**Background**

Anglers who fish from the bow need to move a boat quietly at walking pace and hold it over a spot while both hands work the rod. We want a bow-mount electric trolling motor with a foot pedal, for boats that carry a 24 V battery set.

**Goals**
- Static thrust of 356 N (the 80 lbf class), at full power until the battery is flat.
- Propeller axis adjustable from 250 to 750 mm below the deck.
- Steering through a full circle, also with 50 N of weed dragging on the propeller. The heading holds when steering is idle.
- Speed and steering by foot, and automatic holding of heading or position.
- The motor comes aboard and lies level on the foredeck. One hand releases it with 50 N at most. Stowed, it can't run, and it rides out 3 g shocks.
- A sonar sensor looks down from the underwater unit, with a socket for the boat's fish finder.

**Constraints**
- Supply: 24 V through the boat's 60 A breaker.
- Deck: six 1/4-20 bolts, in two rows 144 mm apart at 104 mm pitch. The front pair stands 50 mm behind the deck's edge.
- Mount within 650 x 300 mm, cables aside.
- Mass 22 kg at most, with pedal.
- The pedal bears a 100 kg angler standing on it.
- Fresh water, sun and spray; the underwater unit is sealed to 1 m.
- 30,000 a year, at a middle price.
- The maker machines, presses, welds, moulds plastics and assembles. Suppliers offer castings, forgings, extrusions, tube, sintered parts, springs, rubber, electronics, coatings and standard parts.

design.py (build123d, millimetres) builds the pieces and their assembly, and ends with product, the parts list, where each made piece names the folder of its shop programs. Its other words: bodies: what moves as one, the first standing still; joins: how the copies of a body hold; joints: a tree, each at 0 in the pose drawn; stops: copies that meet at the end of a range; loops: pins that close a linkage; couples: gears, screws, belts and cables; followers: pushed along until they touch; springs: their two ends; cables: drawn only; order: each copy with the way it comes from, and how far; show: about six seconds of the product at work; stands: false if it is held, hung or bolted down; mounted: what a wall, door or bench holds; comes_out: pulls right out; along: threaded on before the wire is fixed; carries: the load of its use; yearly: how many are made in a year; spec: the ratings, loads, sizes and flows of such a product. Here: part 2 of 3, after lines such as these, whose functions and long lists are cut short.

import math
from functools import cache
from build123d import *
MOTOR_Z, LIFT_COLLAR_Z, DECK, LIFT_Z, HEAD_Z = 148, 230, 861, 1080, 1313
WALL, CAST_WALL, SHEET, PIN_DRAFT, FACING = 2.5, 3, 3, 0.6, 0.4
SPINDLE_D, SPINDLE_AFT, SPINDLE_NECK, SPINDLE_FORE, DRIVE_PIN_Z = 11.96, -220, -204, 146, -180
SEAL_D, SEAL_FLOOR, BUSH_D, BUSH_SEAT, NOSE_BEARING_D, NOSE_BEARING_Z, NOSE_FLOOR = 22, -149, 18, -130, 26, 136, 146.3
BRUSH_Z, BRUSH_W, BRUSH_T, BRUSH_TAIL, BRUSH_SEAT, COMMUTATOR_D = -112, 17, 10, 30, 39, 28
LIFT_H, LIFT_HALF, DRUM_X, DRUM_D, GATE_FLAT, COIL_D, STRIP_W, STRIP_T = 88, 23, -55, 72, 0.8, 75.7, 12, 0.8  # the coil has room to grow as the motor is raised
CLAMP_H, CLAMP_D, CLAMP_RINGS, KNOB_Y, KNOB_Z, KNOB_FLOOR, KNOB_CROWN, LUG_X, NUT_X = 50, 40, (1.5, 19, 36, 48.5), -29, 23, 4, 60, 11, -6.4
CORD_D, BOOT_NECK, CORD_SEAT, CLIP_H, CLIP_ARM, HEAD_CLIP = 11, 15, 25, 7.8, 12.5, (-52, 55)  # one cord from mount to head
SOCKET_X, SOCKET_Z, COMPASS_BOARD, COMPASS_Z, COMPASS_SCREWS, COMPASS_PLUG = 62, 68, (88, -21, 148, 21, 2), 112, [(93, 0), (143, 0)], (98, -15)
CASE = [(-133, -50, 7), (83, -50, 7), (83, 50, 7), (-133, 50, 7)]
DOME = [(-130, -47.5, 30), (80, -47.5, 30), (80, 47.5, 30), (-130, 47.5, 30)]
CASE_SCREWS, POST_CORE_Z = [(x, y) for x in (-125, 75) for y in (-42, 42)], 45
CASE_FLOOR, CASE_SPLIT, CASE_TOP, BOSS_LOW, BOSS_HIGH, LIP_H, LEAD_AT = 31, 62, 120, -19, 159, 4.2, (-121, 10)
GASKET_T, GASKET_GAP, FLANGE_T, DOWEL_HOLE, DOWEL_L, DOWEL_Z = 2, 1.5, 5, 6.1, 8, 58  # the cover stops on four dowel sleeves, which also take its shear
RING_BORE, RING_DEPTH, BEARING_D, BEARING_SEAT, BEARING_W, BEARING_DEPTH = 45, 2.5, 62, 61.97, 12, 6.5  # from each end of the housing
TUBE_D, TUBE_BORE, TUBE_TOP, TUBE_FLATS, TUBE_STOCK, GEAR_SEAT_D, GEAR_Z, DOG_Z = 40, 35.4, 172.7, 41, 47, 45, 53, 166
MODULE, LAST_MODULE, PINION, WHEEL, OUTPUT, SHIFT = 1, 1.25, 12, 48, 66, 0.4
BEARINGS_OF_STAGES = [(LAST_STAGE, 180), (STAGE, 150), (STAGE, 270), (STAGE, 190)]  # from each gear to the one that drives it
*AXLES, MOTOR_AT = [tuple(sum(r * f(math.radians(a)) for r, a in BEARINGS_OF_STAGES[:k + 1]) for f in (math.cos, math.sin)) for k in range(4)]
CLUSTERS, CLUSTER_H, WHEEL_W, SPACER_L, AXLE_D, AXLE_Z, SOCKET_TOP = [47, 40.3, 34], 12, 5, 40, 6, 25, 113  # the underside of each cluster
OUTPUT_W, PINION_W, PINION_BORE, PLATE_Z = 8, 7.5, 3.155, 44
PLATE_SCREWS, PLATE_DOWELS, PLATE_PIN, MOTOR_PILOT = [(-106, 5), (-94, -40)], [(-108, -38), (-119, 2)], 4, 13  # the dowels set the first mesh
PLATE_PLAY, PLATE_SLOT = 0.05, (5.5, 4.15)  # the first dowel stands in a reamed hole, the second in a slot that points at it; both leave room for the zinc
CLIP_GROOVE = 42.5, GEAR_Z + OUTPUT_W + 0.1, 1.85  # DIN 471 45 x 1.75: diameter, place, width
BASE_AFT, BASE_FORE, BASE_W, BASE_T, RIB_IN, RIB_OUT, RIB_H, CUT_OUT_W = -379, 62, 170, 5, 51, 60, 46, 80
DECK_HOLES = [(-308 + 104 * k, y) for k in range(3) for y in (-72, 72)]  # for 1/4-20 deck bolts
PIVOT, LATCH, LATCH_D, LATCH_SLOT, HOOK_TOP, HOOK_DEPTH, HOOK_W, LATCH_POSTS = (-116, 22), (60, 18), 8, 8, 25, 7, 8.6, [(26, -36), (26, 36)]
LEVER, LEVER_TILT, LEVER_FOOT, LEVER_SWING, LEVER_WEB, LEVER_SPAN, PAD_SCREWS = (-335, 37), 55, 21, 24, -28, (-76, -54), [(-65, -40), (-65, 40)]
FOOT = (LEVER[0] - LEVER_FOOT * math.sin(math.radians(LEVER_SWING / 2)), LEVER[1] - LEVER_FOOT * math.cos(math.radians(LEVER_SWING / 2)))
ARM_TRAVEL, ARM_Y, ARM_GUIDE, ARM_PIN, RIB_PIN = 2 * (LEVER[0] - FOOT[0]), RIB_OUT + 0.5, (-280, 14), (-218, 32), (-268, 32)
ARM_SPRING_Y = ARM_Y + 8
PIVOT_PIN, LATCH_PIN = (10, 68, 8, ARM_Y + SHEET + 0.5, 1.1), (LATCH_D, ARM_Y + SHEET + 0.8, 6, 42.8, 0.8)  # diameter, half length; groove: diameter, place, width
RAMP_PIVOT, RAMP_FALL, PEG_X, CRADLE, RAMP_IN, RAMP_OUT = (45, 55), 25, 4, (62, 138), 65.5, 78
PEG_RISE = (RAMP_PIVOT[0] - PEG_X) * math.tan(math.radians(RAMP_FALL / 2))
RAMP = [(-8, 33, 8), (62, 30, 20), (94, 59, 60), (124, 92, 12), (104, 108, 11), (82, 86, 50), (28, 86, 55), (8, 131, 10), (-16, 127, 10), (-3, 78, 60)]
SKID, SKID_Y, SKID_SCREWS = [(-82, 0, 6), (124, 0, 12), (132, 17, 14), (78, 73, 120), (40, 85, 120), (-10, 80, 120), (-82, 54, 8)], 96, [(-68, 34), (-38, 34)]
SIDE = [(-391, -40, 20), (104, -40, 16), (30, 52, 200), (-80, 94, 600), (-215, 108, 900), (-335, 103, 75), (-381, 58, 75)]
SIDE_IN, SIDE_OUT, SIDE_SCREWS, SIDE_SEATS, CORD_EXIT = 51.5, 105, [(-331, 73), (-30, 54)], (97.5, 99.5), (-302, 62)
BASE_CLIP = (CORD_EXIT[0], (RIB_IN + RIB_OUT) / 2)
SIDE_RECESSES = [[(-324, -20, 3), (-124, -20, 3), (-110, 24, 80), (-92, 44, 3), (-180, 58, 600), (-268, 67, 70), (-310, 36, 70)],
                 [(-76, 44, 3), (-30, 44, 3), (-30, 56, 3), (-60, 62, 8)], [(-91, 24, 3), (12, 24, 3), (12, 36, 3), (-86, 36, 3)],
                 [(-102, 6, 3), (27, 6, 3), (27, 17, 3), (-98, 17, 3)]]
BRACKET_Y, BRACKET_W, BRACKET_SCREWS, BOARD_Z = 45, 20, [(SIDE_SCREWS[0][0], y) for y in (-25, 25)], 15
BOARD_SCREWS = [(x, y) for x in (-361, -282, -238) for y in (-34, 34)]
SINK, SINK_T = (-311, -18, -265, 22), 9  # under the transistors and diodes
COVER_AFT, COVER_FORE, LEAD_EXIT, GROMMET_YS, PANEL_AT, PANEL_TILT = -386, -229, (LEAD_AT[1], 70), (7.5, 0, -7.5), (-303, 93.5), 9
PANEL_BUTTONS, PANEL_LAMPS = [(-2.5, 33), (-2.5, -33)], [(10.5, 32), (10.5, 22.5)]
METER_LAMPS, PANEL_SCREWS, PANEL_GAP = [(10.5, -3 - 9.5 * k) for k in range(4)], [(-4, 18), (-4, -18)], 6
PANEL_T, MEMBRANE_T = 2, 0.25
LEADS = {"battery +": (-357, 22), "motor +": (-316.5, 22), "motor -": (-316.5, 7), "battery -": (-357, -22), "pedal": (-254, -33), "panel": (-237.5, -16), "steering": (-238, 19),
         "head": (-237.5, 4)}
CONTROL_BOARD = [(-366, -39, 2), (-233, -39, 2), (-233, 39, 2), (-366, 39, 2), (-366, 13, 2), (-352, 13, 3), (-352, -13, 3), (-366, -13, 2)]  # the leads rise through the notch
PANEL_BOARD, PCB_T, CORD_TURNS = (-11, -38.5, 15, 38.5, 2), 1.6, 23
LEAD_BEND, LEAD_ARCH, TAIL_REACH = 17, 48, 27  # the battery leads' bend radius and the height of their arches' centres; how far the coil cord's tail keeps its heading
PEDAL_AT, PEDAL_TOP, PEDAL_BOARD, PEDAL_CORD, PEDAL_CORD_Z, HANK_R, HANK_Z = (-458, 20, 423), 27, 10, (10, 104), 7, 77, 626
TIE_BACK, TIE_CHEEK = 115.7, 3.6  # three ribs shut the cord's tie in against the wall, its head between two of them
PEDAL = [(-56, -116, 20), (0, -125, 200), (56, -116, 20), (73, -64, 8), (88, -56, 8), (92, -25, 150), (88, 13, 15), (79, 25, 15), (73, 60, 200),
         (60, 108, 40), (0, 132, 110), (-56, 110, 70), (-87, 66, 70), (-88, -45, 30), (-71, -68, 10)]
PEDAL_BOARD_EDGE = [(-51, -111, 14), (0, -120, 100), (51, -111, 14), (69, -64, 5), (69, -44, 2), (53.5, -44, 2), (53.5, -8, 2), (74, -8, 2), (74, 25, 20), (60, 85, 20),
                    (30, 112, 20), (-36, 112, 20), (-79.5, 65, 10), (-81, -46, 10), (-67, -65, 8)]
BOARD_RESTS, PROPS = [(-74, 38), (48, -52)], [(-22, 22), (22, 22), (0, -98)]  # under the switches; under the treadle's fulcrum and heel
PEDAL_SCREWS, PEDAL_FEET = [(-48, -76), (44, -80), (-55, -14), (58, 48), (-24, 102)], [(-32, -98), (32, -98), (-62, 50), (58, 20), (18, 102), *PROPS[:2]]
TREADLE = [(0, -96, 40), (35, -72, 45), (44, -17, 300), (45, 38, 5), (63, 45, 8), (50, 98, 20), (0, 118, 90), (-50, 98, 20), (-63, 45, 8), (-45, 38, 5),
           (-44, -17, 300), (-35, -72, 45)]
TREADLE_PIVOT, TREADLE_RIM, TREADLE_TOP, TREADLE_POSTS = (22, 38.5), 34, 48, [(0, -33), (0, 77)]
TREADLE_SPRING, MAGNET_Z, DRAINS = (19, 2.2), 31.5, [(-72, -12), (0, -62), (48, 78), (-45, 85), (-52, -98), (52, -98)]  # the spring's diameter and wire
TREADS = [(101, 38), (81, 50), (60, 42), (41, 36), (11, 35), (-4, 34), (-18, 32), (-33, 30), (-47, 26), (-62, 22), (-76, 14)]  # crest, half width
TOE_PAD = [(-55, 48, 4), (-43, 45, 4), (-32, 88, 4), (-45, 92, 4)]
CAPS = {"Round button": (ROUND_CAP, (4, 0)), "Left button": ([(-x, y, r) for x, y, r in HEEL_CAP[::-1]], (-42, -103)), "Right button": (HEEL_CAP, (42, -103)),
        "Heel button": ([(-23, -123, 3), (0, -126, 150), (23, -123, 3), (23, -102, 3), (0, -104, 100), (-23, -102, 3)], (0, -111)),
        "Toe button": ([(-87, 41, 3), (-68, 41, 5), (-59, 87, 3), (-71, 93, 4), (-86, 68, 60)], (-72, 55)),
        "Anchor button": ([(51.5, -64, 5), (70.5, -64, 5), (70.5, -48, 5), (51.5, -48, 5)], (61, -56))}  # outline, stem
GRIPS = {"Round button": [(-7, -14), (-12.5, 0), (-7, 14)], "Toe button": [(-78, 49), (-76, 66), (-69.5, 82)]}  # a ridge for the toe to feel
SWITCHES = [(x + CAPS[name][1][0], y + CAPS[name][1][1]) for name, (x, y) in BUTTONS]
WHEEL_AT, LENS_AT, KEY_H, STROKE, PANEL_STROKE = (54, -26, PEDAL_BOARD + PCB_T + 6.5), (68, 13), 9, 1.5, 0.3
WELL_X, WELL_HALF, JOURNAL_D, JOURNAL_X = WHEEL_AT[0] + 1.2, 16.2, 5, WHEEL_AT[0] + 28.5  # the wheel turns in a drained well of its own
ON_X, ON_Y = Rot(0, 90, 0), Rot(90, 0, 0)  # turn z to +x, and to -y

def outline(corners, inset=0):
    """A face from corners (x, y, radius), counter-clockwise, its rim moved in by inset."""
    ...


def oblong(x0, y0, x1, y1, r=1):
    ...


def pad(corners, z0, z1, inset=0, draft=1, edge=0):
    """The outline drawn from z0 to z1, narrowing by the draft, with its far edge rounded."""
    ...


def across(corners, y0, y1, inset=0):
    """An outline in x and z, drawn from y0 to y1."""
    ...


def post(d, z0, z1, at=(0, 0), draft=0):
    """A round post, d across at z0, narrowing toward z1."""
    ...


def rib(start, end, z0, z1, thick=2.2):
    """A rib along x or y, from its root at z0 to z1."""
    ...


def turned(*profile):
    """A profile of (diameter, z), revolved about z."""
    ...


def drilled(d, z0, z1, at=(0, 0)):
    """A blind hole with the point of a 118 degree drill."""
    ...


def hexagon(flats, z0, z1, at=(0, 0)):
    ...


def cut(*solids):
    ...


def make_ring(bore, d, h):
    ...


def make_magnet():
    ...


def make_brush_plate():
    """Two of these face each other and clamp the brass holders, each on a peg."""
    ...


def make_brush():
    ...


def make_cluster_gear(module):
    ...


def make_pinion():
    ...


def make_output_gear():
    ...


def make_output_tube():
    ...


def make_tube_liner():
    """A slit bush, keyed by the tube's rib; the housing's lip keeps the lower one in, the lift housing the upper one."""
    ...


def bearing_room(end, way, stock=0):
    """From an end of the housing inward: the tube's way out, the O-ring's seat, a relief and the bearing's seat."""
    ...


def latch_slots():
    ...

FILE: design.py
def make_lower_casting():
    rim = CASE_SPLIT + FACING
    with BuildPart() as case:
        add(pad(CASE, rim, BASE_T))
        add(across([(CASE[0][0], BASE_T, 17.5), (100, BASE_T, 1), (100, 100, 1), (CASE[0][0] - 0.5, 100, 1)], -60, 60), mode=Mode.INTERSECT)
        cut(pad(oblong(-150, -44.5, 100, 44.5), BASE_T - 1, CASE_FLOOR - CAST_WALL, draft=1.5), *latch_slots())
        add([post(74, CASE_FLOOR, BOSS_LOW, draft=1.2), post(46, BOSS_LOW, BOSS_LOW - LIP_H, draft=2), *[post(6.5, CASE_FLOOR, LATCH[1] - 6, at, 1.5) for at in LATCH_POSTS]])
        add([post(13, CASE_FLOOR, AXLE_Z - 6, at, 2) for at in AXLES])
        cut(pad(CASE, rim, CASE_FLOOR, 3.5, 1.2), post(66.5, CASE_FLOOR, BOSS_LOW + 19, draft=1.5), *bearing_room(BOSS_LOW, 1, 0.3), post(34, BOSS_LOW, -30))
        for x, y in CASE_SCREWS:  # posts that carry the gasket round the screws, cored from both ends
            add(post(13.5, CASE_FLOOR, rim, (x, y), 1))
            cut(post(3, rim, rim - 14, (x, y), 1), Pos(x, y - math.copysign(0.6, y)) * pad(oblong(-4.2, -2.4, 4.2, 2.4, 2.3), CASE_FLOOR - CAST_WALL, POST_CORE_Z, draft=2))
        add([post(10, CASE_FLOOR, z - 0.1, at, 1.5) for at, z in zip(AXLES, CLUSTERS)] + [post(8.6, CASE_FLOOR, PLATE_Z, at, 2) for at in PLATE_SCREWS + PLATE_DOWELS])
        cut(*[post(5.4, z - 0.1, AXLE_Z, at, 1.5) for at, z in zip(AXLES, CLUSTERS)], *[post(3.2, PLATE_Z, PLATE_Z - 10, at, 1.5) for at in PLATE_SCREWS])
    return case.part

def make_steering_base():
    with BuildPart() as case:
        add(make_lower_casting())
        cut(*bearing_room(BOSS_LOW, 1), *[drilled(AXLE_D - 0.02, 50, AXLE_Z - 1, at) for at in AXLES], ON_Y * post(12, -60, 60, PIVOT))
        cut(post(300, CASE_SPLIT, 70), *[drilled(PLATE_PIN - 0.02, PLATE_Z, PLATE_Z - 10, at) for at in PLATE_DOWELS])
        for at in CASE_SCREWS:
            cut(post(DOWEL_HOLE, CASE_SPLIT, DOWEL_Z, at), post(4, CASE_SPLIT, POST_CORE_Z - 2, at))
        cut(*[ON_Y * post(2, -y * 1.5, -y * 0.88, (x, LATCH[1])) for x, y in LATCH_POSTS])  # for the latch springs' hooks
    return case.part


def dome_body(inset=0):
    body = (pad(DOME, CASE_SPLIT + GASKET_GAP - FACING, 130, inset, 2) & across([(-150, 40, 1), (110, 40, 1), (110, 96, 1), (25, CASE_TOP, 220), (-150, CASE_TOP, 1)], -60, 60, inset)).solid()
    crown = [e for e in body.edges() if e.bounding_box().min.Z > 90 and abs(e.center().Y) + abs(e.center().X + 25) / 3 > 28]
    return body.fillet(16 - inset, crown)


def socket_end(k):
    return CLUSTERS[k] + CLUSTER_H + SPACER_L + 0.4


def make_upper_casting():
    foot = CASE_SPLIT + GASKET_GAP
    with BuildPart() as case:
        add([dome_body(), pad(oblong(-37, -37, 37, 37, 36.2), 105, BOSS_HIGH, 0.5, 2, 3)])
        fillet(case.edges(Select.NEW), 5)
        add([pad(CASE, foot - FACING, foot + FLANGE_T), post(13, 95, CASE_TOP - 1, LEAD_AT, 2)])
        cut(dome_body(CAST_WALL), post(65.5, 100, BOSS_HIGH - 19, draft=1.5), *bearing_room(BOSS_HIGH, -1, 0.3))
        add([post(11.3, CASE_TOP - 1, 107, LEAD_AT, 2), *[post(12, CASE_TOP - 1, socket_end(k), at, 1.5) for k, at in enumerate(AXLES)]])
        cut(post(6.8, 107, CASE_TOP + 1, LEAD_AT, 2), *[post(5.8, socket_end(k), SOCKET_TOP, at, 1.5) for k, at in enumerate(AXLES)])
    return case.part


def make_steering_cover():
    with BuildPart() as case:
        add(make_upper_casting())
        cut(*bearing_room(BOSS_HIGH, -1), *[drilled(AXLE_D + 0.1, 70, SOCKET_TOP, at) for at in AXLES])
        cut(post(300, 50, CASE_SPLIT + GASKET_GAP), post(7, 106, CASE_TOP, LEAD_AT), *[hole for at in CASE_SCREWS for hole in (post(4.5, CASE_SPLIT, 70, at), post(DOWEL_HOLE, DOWEL_Z, DOWEL_Z + DOWEL_L, at))])
    return case.part


def make_case_gasket():
    with BuildPart() as gasket:
        add(pad(CASE, 0, GASKET_T, draft=0))
        cut(pad(oblong(-129, -46, 79, 46, 30), 0, GASKET_T, draft=0), *[post(DOWEL_HOLE + 0.1, 0, GASKET_T, at) for at in CASE_SCREWS])
    return gasket.part


def make_motor_plate(as_blanked=False):
    (x, y), (near, far) = MOTOR_AT, PLATE_DOWELS
    with BuildPart() as plate:
        add(pad([(x - 21, y - 7, 6), (x - 9, y - 25, 4), (x + 18, y - 25, 4), (x + 18, y + 5, 6), (x + 4, y + 18, 6), (x + 4, y + 32, 4), (x - 21, y + 29, 4)], 0, 2, draft=0))
        cut(post(MOTOR_PILOT - 1, 0, 2, MOTOR_AT), *[post(3.4, 0, 2, (x + s, y)) for s in (-12.5, 12.5)], *[post(4, 0, 2, at) for at in PLATE_SCREWS])
        with BuildSketch(), Locations(far):
            SlotOverall(*PLATE_SLOT, rotation=math.degrees(math.atan2(far[1] - near[1], far[0] - near[0])))
        extrude(amount=2, mode=Mode.SUBTRACT)
        if not as_blanked:
            cut(post(MOTOR_PILOT + PLATE_PLAY, 0, 2, MOTOR_AT), post(PLATE_PIN + PLATE_PLAY, 0, 2, near))
    return plate.part


def make_steering_motor():
    with BuildPart() as motor:  # 540 can; its shaft comes out at the rear bearing, where an anvil backs it while the pinion is pressed on
        add([post(35.8, 0, -43), post(34.8, -43, -50), post(MOTOR_PILOT, -53, 4.5)])
        with Locations((-11.8, 0, -53), (11.8, 0, -53)):
            Box(0.4, 3.6, 6)
        cut(post(3.215, -53, 5), post(3, -6, 0, (12.5, 0)), post(3, -6, 0, (-12.5, 0)))
    return motor.part


def make_grooved_pin(d, half, groove_d, groove_at, groove_w):
    with BuildPart() as pin:
        add(turned((0, -half), (d - 1.6, -half), (d, 0.8 - half), (d, half - 0.8), (d - 1.6, half), (0, half)))
        with Locations((0, 0, groove_at), (0, 0, -groove_at - groove_w)):
            cut(make_ring(groove_d, d + 1, groove_w))
    return pin.part


# Mount
def base_section():
    with BuildSketch(Plane.YZ) as section:
        Rectangle(BASE_W, BASE_T, align=(Align.CENTER, Align.MIN))
        with Locations([(s * (RIB_IN + RIB_OUT) / 2, 0) for s in (1, -1)]):
            Rectangle(RIB_OUT - RIB_IN, RIB_H, align=(Align.CENTER, Align.MIN))
    return section.sketch


def make_base():
    lead_in = (RIB_H - HOOK_TOP) * math.tan(math.radians(30))
    with BuildPart() as base:
        extrude(Pos(BASE_AFT, 0, 0) * base_section(), BASE_FORE - BASE_AFT, dir=(1, 0, 0))
        with BuildSketch(Plane.XZ):  # the hook in each rib, and the slope above it
            Polygon((BASE_FORE, HOOK_TOP), (BASE_FORE, RIB_H), (BASE_FORE - lead_in, RIB_H), align=None)
            with Locations((BASE_FORE, LATCH[1])):
                Rectangle(2 * HOOK_DEPTH, HOOK_W)
        extrude(amount=BASE_W, both=True, mode=Mode.SUBTRACT)
        with BuildSketch(), Locations((60, 0)):
            SlotCenterToCenter(120, CUT_OUT_W)
        extrude(amount=BASE_T, mode=Mode.SUBTRACT)
        for d, places in (7.2, DECK_HOLES), (5, BRACKET_SCREWS), (3, BOARD_SCREWS):
            cut(*[post(d, 0, BASE_T, at) for at in places])
        for d, places in (10.1, [PIVOT]), (6, [LEVER, ARM_GUIDE]), (5, SKID_SCREWS), (4, [RIB_PIN]):
            cut(*[ON_Y * post(d, -70, 70, at) for at in places])
        clip_screw = (BASE_CLIP[0] + CLIP_ARM, BASE_CLIP[1])
        cut(post(4, RIB_H, RIB_H - 11, clip_screw), drilled(3.3, RIB_H, RIB_H - 14, clip_screw))
    return base.part


def make_heat_sink():
    """It leads the control board's heat into the base."""
    x0, y0, x1, y1 = SINK
    with BuildPart() as sink, Locations((x0, y0)):
        Box(x1 - x0, y1 - y0, SINK_T, align=Align.MIN)
    return sink.part


def make_release_arm():
    low, nose, x = BASE_T + 0.3, LATCH[0] - 5.5, FOOT[0]
    with BuildPart() as arm:
        add(pad([(x - 15, low, 2), (nose, low, 2), (nose, 28, 6), (28, 75, 4), (-16, 75, 4), (-22, 23, 4), (-96, 23, 4), (-104, 35, 4), (-136, 35, 4), (-144, 23, 4),
                 (ARM_PIN[0] + 14, 23, 4), (ARM_PIN[0] + 8, 40, 4), (ARM_PIN[0] - 8, 40, 4), (ARM_PIN[0] - 14, 23, 4), (x + 8, 23, 3), (x + 4, 19.5, 3), (x + 4, 11.5, 3.9),
                 (x - 4.5, 11.5, 3.9), (x - 4.5, 19.5, 3), (x - 8.5, 23, 3), (x - 15, 23, 2)], 0, SHEET, draft=0))
        with BuildSketch():
            for (x, z), d in (ARM_GUIDE, 8.2), (PIVOT, 10.4):
                with Locations((x - ARM_TRAVEL / 2, z)):
                    SlotCenterToCenter(ARM_TRAVEL, d)
            with Locations(ARM_PIN):
                Circle(2)
        extrude(amount=SHEET, mode=Mode.SUBTRACT)
        z, high, low = RAMP_PIVOT[1], PEG_RISE + 4.1, PEG_RISE - 4.2  # the ramp's peg rides down the tongue's slope and is locked under it
        cut(pad([(-10.5, z - high, 2), (8.5, z - high, 2), (8.5, z - low, 2), (-0.8, z - low, 1.2), (8.5, z - low + 9.3 * math.tan(math.radians(55)), 2), (8.5, z + high, 2),
                 (-10.5, z + high, 2)], 0, SHEET, draft=0))
    return arm.part


def bent_u(leg, x0, x1, half, floor):
    """A channel, half wide outside, whose web runs from x0 to x1; leg is the face of each leg above its bend."""
    with BuildPart() as channel:
        with BuildSketch(Plane.YZ.offset(x0)), Locations((0, floor + 20)):
            RectangleRounded(2 * half, 40, 2 * SHEET)
            RectangleRounded(2 * (half - SHEET), 40 - 2 * SHEET, SHEET, mode=Mode.SUBTRACT)
            with Locations((0, 2 * SHEET + 1)):
                Rectangle(3 * half, 40, mode=Mode.SUBTRACT)
        extrude(amount=x1 - x0)
        add([ON_Y * Solid.extrude(Pos(0, 0, y) * leg, (0, 0, SHEET)) for y in (-half, half - SHEET)])
    return channel.part


def lever_leg():
    top, (aft, fore) = LEVER_WEB + 2 * SHEET, LEVER_SPAN
    with BuildSketch() as leg:
        Polygon((aft, top), (fore, top), (fore, top + 3), (2, -8.7), (0, 9), (aft, top + 6), align=None)
        Circle(9)
        with PolarLocations(LEVER_FOOT, 1, LEVER_TILT - 90 - LEVER_SWING / 2):
            Circle(4)
            Polygon((0, 3), (-4.5, 3), (-LEVER_FOOT, 8.5), (-LEVER_FOOT, -8.5), (-4.5, -3), (0, -3), align=None)
        Circle(8.1 / 2, mode=Mode.SUBTRACT)
    return leg.face()


def make_lever():
    with BuildPart() as lever:
        add(bent_u(lever_leg(), *LEVER_SPAN, ARM_Y + SHEET, LEVER_WEB))
        cut(*[post(4.5, -40, 0, at) for at in PAD_SCREWS])
    return lever.part

def bracket_leg():
    x, z = SIDE_SCREWS[0]
    with BuildSketch() as leg:
        add(outline(oblong(x - BRACKET_W / 2, 0, x + BRACKET_W / 2, z + BRACKET_W / 2, 7)))
        with Locations((x, 0)):
            Rectangle(BRACKET_W, 2 * (BASE_T + 2 * SHEET), mode=Mode.SUBTRACT)
        with Locations((x, z)):
            Circle(8.7 / 2, mode=Mode.SUBTRACT)  # for an M6 clinch nut
    return leg.face()


def make_bracket():
    x = SIDE_SCREWS[0][0]
    with BuildPart() as bracket:
        add(bent_u(bracket_leg(), x - BRACKET_W / 2, x + BRACKET_W / 2, BRACKET_Y, BASE_T))
        cut(*[post(5.5, 0, 10, at) for at in BRACKET_SCREWS])
    return bracket.part


def lever_pad_body(inset=0):
    crown = across([(-110, -50, 1), (-30, -50, 1), (-30, 2, 1), (-70, -3, 60), (-110, -34, 1)], -90, 90, inset)
    return pad([(-93, -75, 18), (-50, -75, 4), (-50, 75, 4), (-93, 75, 18)], LEVER_WEB - 1 - inset, 5, inset) & crown


def lever_notches():
    return [pad(oblong(-56, y - 2.6, -45, y + 2.6), LEVER_WEB - 2, -5.5) for y in (-ARM_Y - SHEET / 2, ARM_Y + SHEET / 2)]


def make_lever_pad():
    with BuildPart() as grip:
        add(lever_pad_body())
        add([across(oblong(x - 2, z - 3, x + 2, z + 1.4, 1.5), -62, 62) for x, z in ((-86, -15.4), (-78, -9.4), (-69, -4.7), (-60, -2))])
        cut(lever_pad_body(WALL), *lever_notches())
        add([rib((-95, y), (-45, y), 0, LEVER_WEB + SHEET) & lever_pad_body(1) for y in (-53, -14, 14, 53)])  # they stand on the lever
        for at in PAD_SCREWS:
            add(post(8.2, LEVER_WEB + SHEET, 0, at, -0.5) & lever_pad_body(1))
            cut(post(3.55, LEVER_WEB + SHEET, -8, at, PIN_DRAFT))
    return grip.part

def make_ramp():
    peg = (PEG_X, RAMP_PIVOT[1] - PEG_RISE)
    with BuildPart() as ramp:
        add(pad(RAMP, RAMP_IN, RAMP_OUT, edge=3))
        cut(pad(RAMP, RAMP_IN, RAMP_OUT - 3, 3))
        add([post(19, RAMP_OUT - 1, 70, RAMP_PIVOT, 1), post(8.3, RAMP_OUT - 1, ARM_Y + 0.2, peg, 0.5), rib((PEG_X, 35), (PEG_X, 72), RAMP_OUT - 1, RAMP_IN + 0.5)])
        cut(post(12.6, 60, 80, RAMP_PIVOT), post(3.6, 60, RAMP_OUT - 3, peg, PIN_DRAFT))
    return ramp.part


def skid_notch():
    return pad(oblong(-100, -10, BASE_FORE + 1, BASE_T + 0.15), RAMP_OUT, BASE_W / 2 + 0.4)


def make_skid():
    rim, (x, z) = RAMP_OUT + 0.4, RAMP_PIVOT
    with BuildPart() as skid:
        add(pad(SKID, rim, SKID_Y, edge=4))
        cut(pad(SKID, rim, SKID_Y - 3, 3, edge=1))
        add([rib(*ends, SKID_Y - 2, rim) & pad(SKID, rim, SKID_Y - 2, 1.5) for ends in (((x, 0), (x, 90)), ((SIDE_SCREWS[1][0], z), (130, z)))])
        cut(skid_notch())  # rim and rib stand on the base's flange
        add([post(16, SKID_Y - 1, RIB_OUT, at, 0.5) for at in SKID_SCREWS] + [post(12.7, SKID_Y - 1, 69.7, RAMP_PIVOT, 0.5), post(12.5, SKID_Y - 1, 79, SIDE_SCREWS[1], 0.5)])
        cut(*[s for at in SKID_SCREWS for s in (post(10.8, SKID_Y, RIB_OUT + 4, at, 0.5), post(5.5, 50, 70, at))])
        cut(post(4.2, 69.7, SKID_Y - 3, RAMP_PIVOT, PIN_DRAFT), post(5.4, SKID_Y, 79, SIDE_SCREWS[1], PIN_DRAFT))
    return skid.part


def side_body(inset=0):
    with BuildPart() as body:
        add(pad(SIDE, SIDE_IN, SIDE_OUT - inset, inset, edge=14 - inset))
        cut(*[pad(corners, SIDE_OUT + 0.2, SIDE_OUT - 4.5 - inset, -inset - 0.5, 25) for corners in SIDE_RECESSES])
        cut(*[post(15.5 + 2 * inset, SIDE_OUT + 1, seat - inset, at, 1) for at, seat in zip(SIDE_SCREWS, SIDE_SEATS)])
    return body.part


def side_notches():
    """Clear of the deck, the skid and ramp, and the lever."""
    return [pad([(-420, -60, 2), (130, -60, 2), (130, 60, 2), (52, 0.9, 2), (-420, 0.9, 2)], SIDE_IN - 1, SIDE_OUT + 1),
            pad(oblong(-36, -30, 130, 120, 2), SIDE_IN - 1, SKID_Y + 0.5), pad([(-400, 38, 2), (-345, 38, 2), (-345, 100, 2), (-400, 100, 2)], SIDE_IN - 1, ARM_Y + 4.5)]


def make_side_plate(left=False):
    with BuildPart() as plate:
        add(side_body())
        cut(side_body(WALL), *side_notches())
        add([post(13.2, SIDE_SEATS[0] - 1.5, BRACKET_Y, SIDE_SCREWS[0], 0.5), post(13, SIDE_SEATS[1] - 1.5, SKID_Y, SIDE_SCREWS[1])])
        cut(*[post(6.6, SIDE_OUT - 5, 40, at, -PIN_DRAFT) for at in SIDE_SCREWS], post(7, 90, SIDE_OUT, (-295, 15)))
        if left:
            cut(post(BOOT_NECK, 90, SIDE_OUT, CORD_EXIT))
    return plate.part.mirror(Plane.XY) if left else plate.part


def cover_body(inset=0):
    (x, z), slope = PANEL_AT, math.tan(math.radians(PANEL_TILT))
    crown = [(-387, -20, 1), (-200, -20, 1), (-200, z + 40 * slope, 1), (x + 40, z + 40 * slope, 40), (x - 44, z - 44 * slope, 20), (-376, 52, 70), (-385, 20, 200)]
    return pad(oblong(COVER_AFT - 6, -50, COVER_FORE, 50, 4), BASE_T - inset, 110, inset) & across(crown, -60, 60, inset)


def cover_notch():
    return pad(oblong(-395, -12, -378, 12), BASE_T - 1, 15)


def make_centre_cover(as_moulded=False):
    with BuildPart() as cover:
        add(cover_body())
        cut(cover_body(WALL), cover_notch(), pad(oblong(PANEL_AT[0] - 14, -40, PANEL_AT[0] + 18, 40, 2), 80, 105, draft=0))
        if not as_moulded:
            cut(ON_Y * post(12.6, -60, 60, SIDE_SCREWS[0]), ON_Y * post(CORD_D + 0.5, -60, 0, (CORD_EXIT[0], RIB_H + CLIP_H)), Plane.YZ * post(7, COVER_FORE - 6, COVER_FORE, LEAD_EXIT))
    return cover.part


def make_lead_grommet():
    with BuildPart() as grommet:
        add([pad(oblong(-5.2, -12, 5, 12), -4, 6), pad(oblong(-5, -15, 8, 15), 8.5, 6)])
        cut(*[post(5, -5, 10, (0, y)) for y in GROMMET_YS])  # tight on 5.5 mm leads
    return grommet.part


def panel_slab(thick, inset=0, draft=1):
    return pad(oblong(-32.5, -45, 32.5, 45, 3), 0, thick, inset, draft) - post(76 + 2 * inset, 0, thick, (57.5, 0))


def make_panel_membrane():
    """A self-adhesive film that seals the buttons and lamps."""
    with BuildPart() as membrane:
        add(panel_slab(MEMBRANE_T, 0.3, 0))
    return membrane.part


def make_indicator_panel():
    with BuildPart() as panel:
        add(panel_slab(PANEL_T))
        add([post(5.2, 0, -PANEL_GAP, at, 1) for at in PANEL_SCREWS])
        cut(*[post(d, 0, PANEL_T, at) for d, places in ((12.6, PANEL_BUTTONS), (5, PANEL_LAMPS)) for at in places], *[post(1.8, -PANEL_GAP, 0.5, at, PIN_DRAFT) for at in PANEL_SCREWS])
        cut(*[pad(oblong(x - 2, y - 3.5, x + 2, y + 3.5), 0, PANEL_T, draft=0) for x, y in METER_LAMPS])
    return panel.part


def make_board(corners, *holes):
    with BuildPart() as board:
        add(pad(corners, 0, PCB_T, draft=0))
        cut(*[post(d, 0, PCB_T, at) for d, places in holes for at in places])
    return board.part


def make_control_board():
    return make_board(CONTROL_BOARD, (3.2, BOARD_SCREWS), (4.4, list(LEADS.values())[:4]))


def make_panel_board():
    return make_board(oblong(*PANEL_BOARD), (2.5, PANEL_SCREWS))


def make_compass_board():
    return make_board(oblong(*COMPASS_BOARD), (3.2, COMPASS_SCREWS))


def make_pedal_board():
    return make_board(PEDAL_BOARD_EDGE, (3.8, PEDAL_SCREWS))


# Pedal
def make_pedal_base():
    _, y, z = WHEEL_AT
    with BuildPart() as base:
        add(pad(PEDAL, 3, 0))
        for at in PEDAL_SCREWS:
            add(post(12, 3, PEDAL_BOARD, at, 1))
            cut(post(7.6, 0, PEDAL_BOARD - 2.5, at, 1), post(3.8, 0, PEDAL_BOARD, at))
        add([post(5, 3, PEDAL_BOARD, at, 1) for at in BOARD_RESTS + PROPS])
        add([rib((WELL_X, y - 2.3), (WELL_X, y + 2.3), 3, z - 3.55), rib((JOURNAL_X, y - 5), (JOURNAL_X, y + 5), 3, z + 1, 3)])  # they carry the wheel at both ends
        cut(pad(oblong(JOURNAL_X - 4, y - JOURNAL_D / 2 - 0.2, JOURNAL_X + 4, y + JOURNAL_D / 2 + 0.2), z + 2, z - JOURNAL_D / 2 - 0.1))
        cut(pad(oblong(WELL_X + 5, y - 6, JOURNAL_X - 6, y + 6, 3), 0, 3), *[post(5, 0, 3, at, 1) for at in DRAINS])
    return base.part


def pedal_notch():
    return pad(oblong(PEDAL_CORD[0] - 2.9, 113, PEDAL_CORD[0] + 2.9, 135), 2, PEDAL_CORD_Z + 2.8)


def make_pedal_cover(as_moulded=False):
    (y, z), (_, wheel_y, wheel_z), (cord_x, _) = TREADLE_PIVOT, WHEEL_AT, PEDAL_CORD
    aft, fore = wheel_y - WELL_HALF, wheel_y + WELL_HALF
    with BuildPart() as cover:
        add(pad(PEDAL, 3, PEDAL_TOP, edge=4))
        cut(pad(PEDAL, 3, PEDAL_TOP - WALL, WALL, edge=1.5))
        add([post(7.5, PEDAL_TOP - 1, PEDAL_BOARD + PCB_T, at, 1) for at in PEDAL_SCREWS] + [post(12.5, PEDAL_TOP - 1, 20, at, 1) for at in SWITCHES])
        add([pad(oblong(x - 2, y - 6, x + 2, y + 6), PEDAL_TOP, TREADLE_TOP - 3.7, draft=0.5) for x in (-39.1, 39.1)])
        add([rib((-30, y), (30, y), PEDAL_TOP, TREADLE_TOP - 3.2, 3), *[post(5.2, PEDAL_TOP - 1, PEDAL_BOARD + PCB_T, at, 0.5) for at in PROPS]])  # the fulcrum and its props take a foot's weight off the pins
        add([Pos(*at, PEDAL_TOP) * make_ring(TREADLE_SPRING[0] + 0.6, TREADLE_SPRING[0] + 4, 2) for at in TREADLE_POSTS])  # the roof is shut: the magnets are read through it
        grid = [((x, -45), (x, 89)) for x in (-22, -8, 8, 22)] + [((-41, y), (41, y))]
        add([rib(*ends, PEDAL_TOP - 1, 15) for ends in grid])  # they bear the springs
        well = [((WELL_X, aft), (WELL_X, fore)), ((WELL_X, aft), (95, aft)), ((WELL_X, fore), (95, fore))]
        back = ((cord_x - 6, TIE_BACK), (cord_x + 6, TIE_BACK))
        cheeks = [rib((x, TIE_BACK), (x, 124), PEDAL_TOP - 1, PEDAL_CORD_Z + 3.1) for x in (cord_x - TIE_CHEEK, cord_x + TIE_CHEEK)]
        add([web & pad(PEDAL, 3, PEDAL_TOP, 1, edge=3) for web in [rib(*ends, PEDAL_TOP - 1, 3) for ends in (*well, back)] + cheeks])
        cut(pedal_notch())
        cut(pad(oblong(WELL_X - 3, wheel_y - 3.75, WELL_X + 3, wheel_y + 3.75), 2, wheel_z + 3.6, draft=0.5), *[post(9.05, 19, 30, at, PIN_DRAFT) for at in SWITCHES])
        cut(*[post(2.95, 10, PEDAL_TOP - 2, at, PIN_DRAFT) for at in PEDAL_SCREWS])
        if not as_moulded:
            cut(*[Plane.YZ * post(4, side * 45, side * 34, TREADLE_PIVOT) for side in (1, -1)])
        cut(pad(oblong(WELL_X + 1.3, wheel_y - 14, WHEEL_AT[0] + 26, wheel_y + 14), 20, 30, draft=0), Pos(LENS_AT) * pad(oblong(-4, -16, 4, 16), 20, 30, draft=0))
    return cover.part


def make_treadle(as_moulded=False):
    with BuildPart() as treadle:
        add(pad(TREADLE, TREADLE_RIM, TREADLE_TOP, edge=4))
        cut(pad(TREADLE, TREADLE_RIM, TREADLE_TOP - 3, 3, edge=1))
        with BuildSketch(Plane.XY.offset(TREADLE_TOP)):
            for y, half in TREADS:
                SlotArc(Edge.make_three_point_arc((-half, y - half ** 2 / 150), (0, y), (half, y - half ** 2 / 150)), 5.5)
        extrude(amount=2, taper=30)
        cut(pad(TOE_PAD, TREADLE_TOP, TREADLE_TOP + 3, -0.5, -2))
        for at in TREADLE_POSTS:
            add(post(12.2, TREADLE_TOP - 1, MAGNET_Z, at, 0.5))
            cut(post(8.2, MAGNET_Z, MAGNET_Z + 3, at, PIN_DRAFT), post(7, MAGNET_Z + 3, TREADLE_TOP - 3, at, PIN_DRAFT))
        add([rib((-70, y + aside), (70, y + aside), TREADLE_TOP - 1, TREADLE_RIM + 2) & pad(TREADLE, TREADLE_RIM, TREADLE_TOP - 1, 1.5, edge=2.5)
             for _, y in TREADLE_POSTS for aside in (-13, 13)])  # they carry each spring's push to the rim
        cut(post(4, 40, TREADLE_TOP + 4, (29, 68)))
        if not as_moulded:
            cut(Plane.YZ * post(4.6, -50, 50, TREADLE_PIVOT))
    return treadle.part


def make_toe_pad():
    with BuildPart() as toe:
        add(pad(TOE_PAD, 0, 3, draft=0))
    return toe.part


def make_button(name):
    """Its stem is pushed on the switch's square head and pulls off again; the switch's spring returns it, and its rim stops on the cover."""
    (corners, (x, y)), foot = CAPS[name], PEDAL_BOARD + PCB_T + KEY_H
    with BuildPart() as cap:
        add(pad(corners, PEDAL_TOP + STROKE, 35, edge=2.5))
        cut(pad(corners, PEDAL_TOP + STROKE, 33, 2))
        if name in GRIPS:
            with BuildSketch(Plane.XY.offset(35)):
                SlotArc(Edge.make_three_point_arc(*GRIPS[name]), 3)
            extrude(amount=1.2, taper=30)
        add(post(8.6, 33.5, foot, (x, y), PIN_DRAFT))
        with BuildSketch(Plane.XY.offset(foot)), Locations((x, y)):
            Rectangle(3.78, 3.78)
        extrude(amount=33 - foot, taper=PIN_DRAFT, mode=Mode.SUBTRACT)
    return cap.part


def make_speed_wheel():
    with BuildPart() as wheel:
        add(post(27.5, 3, 25, draft=PIN_DRAFT))
        with PolarLocations(13.2, 18):
            add(post(2.6, 3, 25, draft=PIN_DRAFT))
        cut(post(23, 3, 22.5, draft=PIN_DRAFT))
        add([post(10.4, 23, 8, draft=PIN_DRAFT), post(JOURNAL_D, 25, JOURNAL_X - WHEEL_AT[0] + 2, draft=PIN_DRAFT)])
        with BuildSketch(Plane.XY.offset(8)):  # for a 6 mm D shaft
            Circle(6.4 / 2)
            with Locations((1.7, 0)):
                Rectangle(5, 8, align=(Align.MIN, Align.CENTER), mode=Mode.SUBTRACT)
        extrude(amount=14.5, taper=PIN_DRAFT, mode=Mode.SUBTRACT)
    return wheel.part


def make_pedal_lens():
    with BuildPart() as lens:
        add([pad(oblong(-6, -18, 6, 18, 2), 0, 1.5), pad(oblong(-4, -16, 4, 16), 0, -WALL, 0.2, 0)])
    return lens.part


# Bought parts
def make_screw(d, length, head_d, head_h, tapping=False):
    tip = (0.2 * d, 0.8 * d) if tapping else (0.8 * d, 0.6)
    with BuildPart() as screw:
        add(turned((0, -length), (tip[0], -length), (d, tip[1] - length), (d, 0), (head_d, 0), (head_d, 0.45 * head_h), (0.62 * head_d, head_h), (0, head_h)))
        with Locations((0, 0, head_h)), PolarLocations(0, 2, angular_range=180):
            Box(0.5 * head_d, 0.18 * d, head_h, mode=Mode.SUBTRACT)
    return screw.part


def make_pan_screw(d, length):
    return make_screw(d, length, *{3: (5.6, 2.4), 4: (8, 3.1), 5: (9.5, 3.7), 6: (12, 4.6)}[d])


def make_tapping_screw(d, length):
    return make_screw(d, length, 1.9 * d, 0.83 * d, True)


def make_shoulder_screw():
    with BuildPart() as screw:  # DIN 923
        add(turned((0, -9), (6, -9), (6, 0), (8, 0), (8, 4), (13, 4), (13, 7.1), (0, 7.1)))
        with Locations((0, 0, 7.1)):
            Box(14, 1.6, 3.2, mode=Mode.SUBTRACT)
    return screw.part


def make_locknut(d, flats, height, collar):
    with BuildPart() as nut:
        add([hexagon(flats, 0, height), post(0.94 * flats, height, height + collar, draft=15)])
        Hole(d / 2)
    return nut.part


def make_knob_bolt():
    with BuildPart() as bolt:
        add([hexagon(13, 0, 5.3), post(8, 0, -30)])
    return bolt.part


def make_knob_nut():
    with BuildPart() as nut:
        add(hexagon(13, 0, 6.8))
        Hole(8 / 2)
    return nut.part


def make_pin(d, length):
    with BuildPart() as pin:
        add(post(d, 0, length))
        chamfer(pin.edges().filter_by(GeomType.CIRCLE), d / 10)
    return pin.part


def make_spring_anchor(length):
    """A grooved pin with a neck for a spring's loop."""
    with BuildPart() as pin:
        add(make_pin(4.04, length))
        cut(Pos(0, 0, length - 4.7) * make_ring(2.4, 5, 1.4))
    return pin.part


def make_e_clip(groove, d, thick):
    with BuildPart() as clip:
        add(make_ring(groove, d, thick))
        Box(d, 0.82 * groove, 4, align=(Align.MIN, Align.CENTER, Align.CENTER), mode=Mode.SUBTRACT)
    return clip.part


def make_circlip(groove, width, thick, gap):
    with BuildPart() as clip:  # DIN 471, without its lugs' holes
        add(make_ring(groove, groove + 2 * width, thick))
        Box(gap, 40, 4, align=(Align.CENTER, Align.MAX, Align.CENTER), mode=Mode.SUBTRACT)
    return clip.part


def make_p_clip():
    with BuildPart() as clip:  # DIN 3016, a size under the cord; band and lining are drawn as one
        add([ON_Y * post(15, -5.5, 5.5, (0, CLIP_H)), pad(oblong(-2, -4.5, CLIP_ARM + 5, 4.5, 2), 0, 1.6, draft=0)])
        cut(ON_Y * post(CORD_D - 1, -6, 6, (0, CLIP_H)), post(4.3, 0, 2, (CLIP_ARM, 0)))
    return clip.part


def make_socket_nut():
    with BuildPart() as nut:
        add(hexagon(19, 0, 3))
        Hole(16 / 2)
    return nut.part


def make_cable_tie(span):
    """Drawn tight on 5.5 mm leads just inside a wall, it takes their pull."""
    with BuildPart() as tie:
        add([pad(oblong(-3.85, -3.85 - span / 2, 3.85, 3.85 + span / 2, 3.7), 0, 3.6, draft=0), pad(oblong(-2.5, 3 + span / 2, 2.5, 8 + span / 2), 0, 5, draft=0)])
        cut(pad(oblong(-2.75, -2.75 - span / 2, 2.75, 2.75 + span / 2, 2.6), 0, 5, draft=0))
    return tie.part


def make_revolved(*profile):
    with BuildPart() as part:
        add(turned(*profile))
    return part.part


def make_flanged_bush(bore, d, length, flange_d, flange_t):
    return make_revolved((bore, flange_t - length), (d, flange_t - length), (d, 0), (flange_d, 0), (flange_d, flange_t), (bore, flange_t))


def make_o_ring(bore, cord):
    with BuildPart() as ring:
        Torus((bore + cord) / 2, cord / 2)
    return ring.part

def make_boot(d, length, neck, bore):
    """A ribbed strain relief that snaps into a wall."""
    ribs = [(d - step - z / 12, z + rise) for z in range(0, length - 3, 4) for step, rise in ((0, 0), (0, 2.6), (2, 2.6), (2, 4))]
    return make_revolved((bore, -WALL - 2), (neck, -WALL - 2), (neck + 1.4, -WALL), (neck, -WALL), (neck, 0), *ribs, (bore, ribs[-1][1]))


def make_grommet(wall):
    """Squeezed by a quarter between a 5 mm cable and a 7 mm hole."""
    return make_revolved((4.9, -wall - 2), (7, -wall - 2), (8.6, -wall), (7.5, -wall), (7.5, 0), (10, 0), (9, 2), (4.9, 2))


def make_coil_cord(length, boot):
    """The coil along z, and its tail, which runs in an easy bend to the boot's mouth (a plane that faces outward); from there the cord goes on as a cable to its clip."""
    with BuildPart() as cord:
        with BuildLine():
            turn = Helix(length / CORD_TURNS, length / CORD_TURNS, 20)
        with BuildSketch(Plane(turn @ 0, z_dir=turn % 0)) as section:
            Circle(CORD_D / 2)
        one = sweep(is_frenet=True, mode=Mode.PRIVATE)
        with BuildLine():
            Bezier(turn @ 0, turn @ 0 - (turn % 0) * TAIL_REACH, boot.origin + boot.z_dir * TAIL_REACH, boot.origin)
        tail = sweep(section.sketch, mode=Mode.PRIVATE)
    skin = [Pos(0, 0, k * length / CORD_TURNS) * face for k in range(CORD_TURNS) for face in one.faces() - one.faces().filter_by(GeomType.PLANE)]
    start, end = one.faces().filter_by(GeomType.PLANE).sort_by(Axis.Z)
    return Solid(Shell([*tail.faces().sort_by_distance(start.center())[1:], *skin, Pos(0, 0, length - length / CORD_TURNS) * end]))


def make_switch_body(width, height):
    with BuildPart() as body:
        Box(width, width, height, align=(Align.CENTER, Align.CENTER, Align.MIN))
        cut(post(0.58 * width, 2, height))
    return body.part


def make_switch_head():
    with BuildPart() as head:
        add([post(6.8, 4, KEY_H), Solid.make_box(3.8, 3.8, 3, Plane((-1.9, -1.9, KEY_H)))])
    return head.part


def make_potentiometer():
    with BuildPart() as pot:
        add([Solid.make_box(11.3, 9.6, 10, Plane((-4.8, -4.8, -10))), post(7, 0, 5)])
        cut(post(6.05, -5, 5))
    return pot.part


def make_potentiometer_shaft():
    with BuildPart() as shaft:
        add(post(6, -5, 20))
        cut(Solid.make_box(5, 8, 15, Plane((1.5, -4, 7))))
    return shaft.part

def make_ring_terminal():
    with BuildPart() as terminal:
        add([post(15, -0.5, 0.5), Solid.make_box(12, 6, 1, Plane((4, -3, -0.5))), ON_X * post(7.5, 11, 27)])
        Hole(8.4 / 2)
        cut(ON_X * post(5.5, 13, 27))
    return terminal.part


# Where things stand
MOUNT, HEAD, MOTOR = Pos(0, 0, DECK), Pos(0, 0, HEAD_Z), Pos(0, 0, MOTOR_Z) * ON_X
SIDES, LIFTER, PEDALS, FLIP = MOUNT * ON_Y, Pos(0, 0, LIFT_Z) * ON_Y, Pos(PEDAL_AT) * ON_Y, Rot(180, 0, 0)
LEVERS, PANEL = MOUNT * Pos(LEVER[0], 0, LEVER[1]) * Rot(0, LEVER_TILT, 0), MOUNT * Pos(PANEL_AT[0], 0, PANEL_AT[1]) * Rot(0, -PANEL_TILT, 0)
COLLARS = [Pos(0, 0, LIFT_COLLAR_Z) * Rot(0, 0, a) * ON_Y for a in (90, -90)]
CLAMP = Pos(0, 0, LIFT_Z + LIFT_H / 2)
KNOB, WHEELS = CLAMP * Pos(0, KNOB_Y, KNOB_Z) * ON_X, PEDALS * Pos(WHEEL_AT) * ON_X
NUT_IN_COLLAR = Plane.YZ.location * Pos(KNOB_Y, KNOB_Z, NUT_X) * FLIP
BRUSHES = [MOTOR * Pos(0, 0, BRUSH_Z) * Rot(0, 0, a) for a in (0, 180)]
CORD_CLIPS = [HEAD * Pos(HEAD_CLIP[0], 0, HEAD_CLIP[1]) * Rot(0, 0, 90), MOUNT * Pos(*BASE_CLIP, RIB_H)]
SOCKET, COMPASS = HEAD * Pos(SOCKET_X, 0, SOCKET_Z), HEAD * Pos(0, 0, COMPASS_Z)
STEERING_MOTOR = MOUNT * Pos(*MOTOR_AT, PLATE_Z + 2) * FLIP
COIL_FOOT, COIL_HEAD = Vector(-291, 195, DECK + 96), Vector(-112, 6, HEAD_Z - 24)  # the foot stands off the mount, for an easy bend into the boot
PLUG_AT, TERMINALS = (PEDAL_AT[0] + PEDAL_CORD[0], 0, 702), [(-568, 0, DECK + 24), (-568, 0, DECK - 9)]
COIL = Plane(COIL_FOOT, x_dir=(COIL_HEAD - COIL_FOOT).cross(Vector(0, -1, 0)), z_dir=COIL_HEAD - COIL_FOOT).location
COIL_L, BOOT_MOUTH = (COIL_HEAD - COIL_FOOT).length, MOUNT * Pos(CORD_EXIT[0], SIDE_OUT + 30, CORD_EXIT[1]) * ON_Y * FLIP
RATIOS = [OUTPUT / PINION, *[WHEEL / PINION] * 3]
PHASES = [0]  # each gear is turned so that its teeth fall in the gaps of the one before
for (_, bearing), ratio in zip(BEARINGS_OF_STAGES, RATIOS):
    PHASES.append(bearing + 180 + 180 / PINION - (PHASES[-1] - bearing) * ratio)


def both(at, y):
    """Places on the right and left of the mount, with z pointing outward."""
    return [MOUNT * Pos(at[0], -s * y, at[1]) * Rot(90 * s, 0, 0) for s in (1, -1)]


def laid(part, frame, places, z, turn=Location()):
    return [frame * Pos(*at, z) * turn * part for at in places]


if __name__ == "__main__":
    ramp, skid, arm, cluster, liner, plate = make_ramp(), make_skid(), make_release_arm(), make_cluster_gear(MODULE), make_tube_liner(), make_brush_plate()
    magnet, brush, shoulder_screw, boot = make_magnet(), make_brush(), make_shoulder_screw(), make_boot(BOOT_NECK + 2, 29, BOOT_NECK, CORD_D - 0.5)
    seal = make_revolved((14.5, 0), (SEAL_D, 0), (SEAL_D, 7), (19, 7), (19, 2), (16, 2), (16, 6), (SPINDLE_D, 5))  # both are fitted with lip and open side toward the water
    case_ends = [MOUNT * Pos(0, 0, BOSS_LOW), MOUNT * Pos(0, 0, BOSS_HIGH) * FLIP]
    assembly = Compound(children=[
        MOUNT * make_base(),  # Base-1
        MOUNT * make_bracket(),  # Bracket-1
        *laid(make_pan_screw(5, 8), MOUNT, BRACKET_SCREWS, BASE_T + SHEET),  # Bracket screw
        *[place * FLIP * make_revolved((6, -0.9), (8.7, -0.9), (8.7, 0), (11, 0), (11, 4), (6, 4)) for place in both(SIDE_SCREWS[0], BRACKET_Y - SHEET)],  # Bracket nut
        MOUNT * Pos(0, 0, BASE_T) * make_heat_sink(),  # Heat sink-1
        MOUNT * pad(oblong(*SINK), BASE_T + SINK_T - 0.12, BOARD_Z + 0.13, -1, draft=0),  # Thermal pad-1
        MOUNT * Pos(0, 0, BOARD_Z) * make_control_board(),  # Control board-1
        *laid(make_ring(3.2, 6, BOARD_Z - BASE_T), MOUNT, BOARD_SCREWS, BASE_T),  # Board spacer
        *laid(make_pan_screw(3, 16), MOUNT, BOARD_SCREWS, BOARD_Z + PCB_T),  # Board screw
        MOUNT * make_centre_cover(),  # Centre cover-1
        MOUNT * Pos(COVER_AFT - 3, 0, BASE_T + 5.1) * ON_X * make_lead_grommet(),  # Lead grommet-1
        MOUNT * Pos(COVER_AFT + 6.5, 0, BASE_T + 5.1) * ON_X * make_cable_tie(GROMMET_YS[0] - GROMMET_YS[2]),  # Lead tie-1
        MOUNT * Pos(COVER_FORE - 1.1, *LEAD_EXIT) * ON_X * make_grommet(WALL),  # Cover grommet-1
        PANEL * make_indicator_panel(),  # Indicator panel-1
        PANEL * Pos(0, 0, PANEL_T) * make_panel_membrane(),  # Panel membrane-1
        PANEL * Pos(0, 0, -PANEL_GAP - PCB_T) * make_panel_board(),  # Panel board-1
        *laid(make_tapping_screw(2.2, 6.5), PANEL, PANEL_SCREWS, -PANEL_GAP - PCB_T, FLIP),  # Panel screw
        *laid(make_switch_body(6, 3.5), PANEL, PANEL_BUTTONS, -PANEL_GAP),  # Panel switch
        *laid(make_revolved((0, 2.3), (3.4, 2.3), (3.4, 5), (12, 5), (12, 7.5), (0, PANEL_GAP + PANEL_T)), PANEL, PANEL_BUTTONS, -PANEL_GAP),  # Panel button
        *laid(make_revolved((0, 0), (4.8, 0), (4.8, 6.3), (3, 7.4), (0, 7.8)), PANEL, PANEL_LAMPS, -PANEL_GAP),  # Panel lamp
        *laid(Solid.make_box(3.4, 6.4, 7.8, Plane((-1.7, -3.2, 0))), PANEL, METER_LAMPS, -PANEL_GAP),  # Meter lamp
        LEVERS * make_lever(),  # Lever-1
        LEVERS * make_lever_pad(),  # Lever pad-1
        *laid(make_tapping_screw(4.2, 16), LEVERS, PAD_SCREWS, LEVER_WEB, FLIP),  # Pad screw
        *[place * shoulder_screw for at in (LEVER, ARM_GUIDE) for place in both(at, RIB_OUT)],  # Shoulder screw
        *[SIDES * Pos(0, 0, y) * arm for y in (ARM_Y, -ARM_Y - SHEET)],  # Release arm
        *[place * make_spring_anchor(12) for place in both(ARM_PIN, ARM_Y)],  # Arm pin
        *[place * make_spring_anchor(20) for place in both(RIB_PIN, ARM_Y - 8)],  # Rib pin
        *[MOUNT * Pos(RIB_PIN[0] + 2, y, RIB_PIN[1]) * ON_X * make_ring(6.3, 8.5, ARM_PIN[0] - RIB_PIN[0] - 4) for y in (-ARM_SPRING_Y, ARM_SPRING_Y)],  # Arm spring
        SIDES * Pos(PIVOT) * make_grooved_pin(*PIVOT_PIN),  # Pivot pin-1
        *[place * make_e_clip(8, 16, 1) for place in both(PIVOT, PIVOT_PIN[3] + 0.05)],  # Pivot clip
        SIDES * skid,  # Right skid-1
        SIDES * skid.mirror(Plane.XY),  # Left skid-1
        *[place * make_pan_screw(5, 12) for at in SKID_SCREWS for place in both(at, RIB_OUT + 4)],  # Skid screw
        SIDES * ramp,  # Right ramp-1
        SIDES * ramp.mirror(Plane.XY),  # Left ramp-1
        *[place * make_ring(5.3, 15, 1.2) for place in both(RAMP_PIVOT, 68.5)],  # Ramp washer
        *[place * FLIP * make_tapping_screw(4.8, 19) for place in both(RAMP_PIVOT, 68.5)],  # Ramp screw
        SIDES * make_side_plate(),  # Right side plate-1
        SIDES * make_side_plate(left=True),  # Left side plate-1
        *[place * make_pan_screw(6, 60) for place in both(SIDE_SCREWS[0], SIDE_SEATS[0])],  # Aft side screw
        *[place * make_tapping_screw(6.3, 19) for place in both(SIDE_SCREWS[1], SIDE_SEATS[1])],  # Fore side screw
        MOUNT * make_steering_base(),  # Steering base-1
        MOUNT * make_steering_cover(),  # Steering cover-1
        MOUNT * Pos(0, 0, CASE_SPLIT + (GASKET_GAP - GASKET_T) / 2) * make_case_gasket(),  # Case gasket-1
        *laid(make_ring(4.3, 6, DOWEL_L), MOUNT, CASE_SCREWS, DOWEL_Z),  # Dowel sleeve
        *laid(make_pan_screw(4, 20), MOUNT, CASE_SCREWS, CASE_SPLIT + GASKET_GAP + FLANGE_T),  # Case screw
        *[place * make_flanged_bush(10.06, 12.04, 7, 18, 1) for place in both(PIVOT, 49.5)],  # Pivot bush
        *[end * Pos(0, 0, BEARING_DEPTH) * make_ring(47.2, BEARING_D, BEARING_W) for end in case_ends],  # Tube bearing outer
        *[end * Pos(0, 0, BEARING_DEPTH) * make_ring(TUBE_D, 47, BEARING_W) for end in case_ends],  # Tube bearing inner
        *[end * Pos(0, 0, RING_DEPTH + 1.75) * make_o_ring(39.5, 3) for end in case_ends],  # Tube ring
        *[end * Pos(0, 0, BEARING_DEPTH - 0.5) * make_ring(42, 52, 0.3) for end in case_ends],  # Tube shim
        MOUNT * make_output_tube(),  # Output tube-1
        *[place * liner for place in (MOUNT * Pos(0, 0, BOSS_LOW) * FLIP, MOUNT * Pos(0, 0, TUBE_TOP))],  # Tube liner
        MOUNT * Pos(0, 0, GEAR_Z) * make_output_gear(),  # Output gear-1
        MOUNT * Pos(0, 0, CLIP_GROOVE[1] + 0.05) * make_circlip(CLIP_GROOVE[0], 4.7, 1.75, 5.6),  # Gear clip-1
        MOUNT * Pos(*AXLES[0], CLUSTERS[0]) * Rot(0, 0, PHASES[1]) * make_cluster_gear(LAST_MODULE),  # Final cluster-1
        *[MOUNT * Pos(*AXLES[k], CLUSTERS[k]) * Rot(0, 0, PHASES[k + 1]) * cluster for k in (1, 2)],  # Cluster gear
        *laid(make_pin(AXLE_D, 80), MOUNT, AXLES, AXLE_Z),  # Gear axle
        *[MOUNT * Pos(*at, z + CLUSTER_H + 0.2) * make_ring(6.2, 9, SPACER_L) for at, z in zip(AXLES, CLUSTERS)],  # Gear spacer
        MOUNT * Pos(0, 0, PLATE_Z) * make_motor_plate(),  # Motor plate-1
        *laid(make_pin(PLATE_PIN, 10), MOUNT, PLATE_DOWELS, PLATE_Z - 8.1),  # Plate dowel
        *laid(make_tapping_screw(3.5, 9.5), MOUNT, PLATE_SCREWS, PLATE_Z + 2),  # Plate screw
        STEERING_MOTOR * make_steering_motor(),  # Steering motor-1
        STEERING_MOTOR * Pos(0, 0, -54) * make_pin(3.175, 67),  # Steering motor shaft-1
        *laid(make_pan_screw(3, 5), STEERING_MOTOR, [(-12.5, 0), (12.5, 0)], 2),  # Motor screw
        MOUNT * Pos(*MOTOR_AT, PLATE_Z - 11.5) * Rot(0, 0, PHASES[4]) * make_pinion(),  # Pinion-1
        MOUNT * Pos(*LEAD_AT, CASE_TOP - 1) * make_grommet(12),  # Lead boot-1
        SIDES * Pos(LATCH) * make_grooved_pin(*LATCH_PIN),  # Latch pin-1
        *[place * make_e_clip(6, 12, 0.7) for place in both(LATCH, LATCH_PIN[3] + 0.05)],  # Latch clip
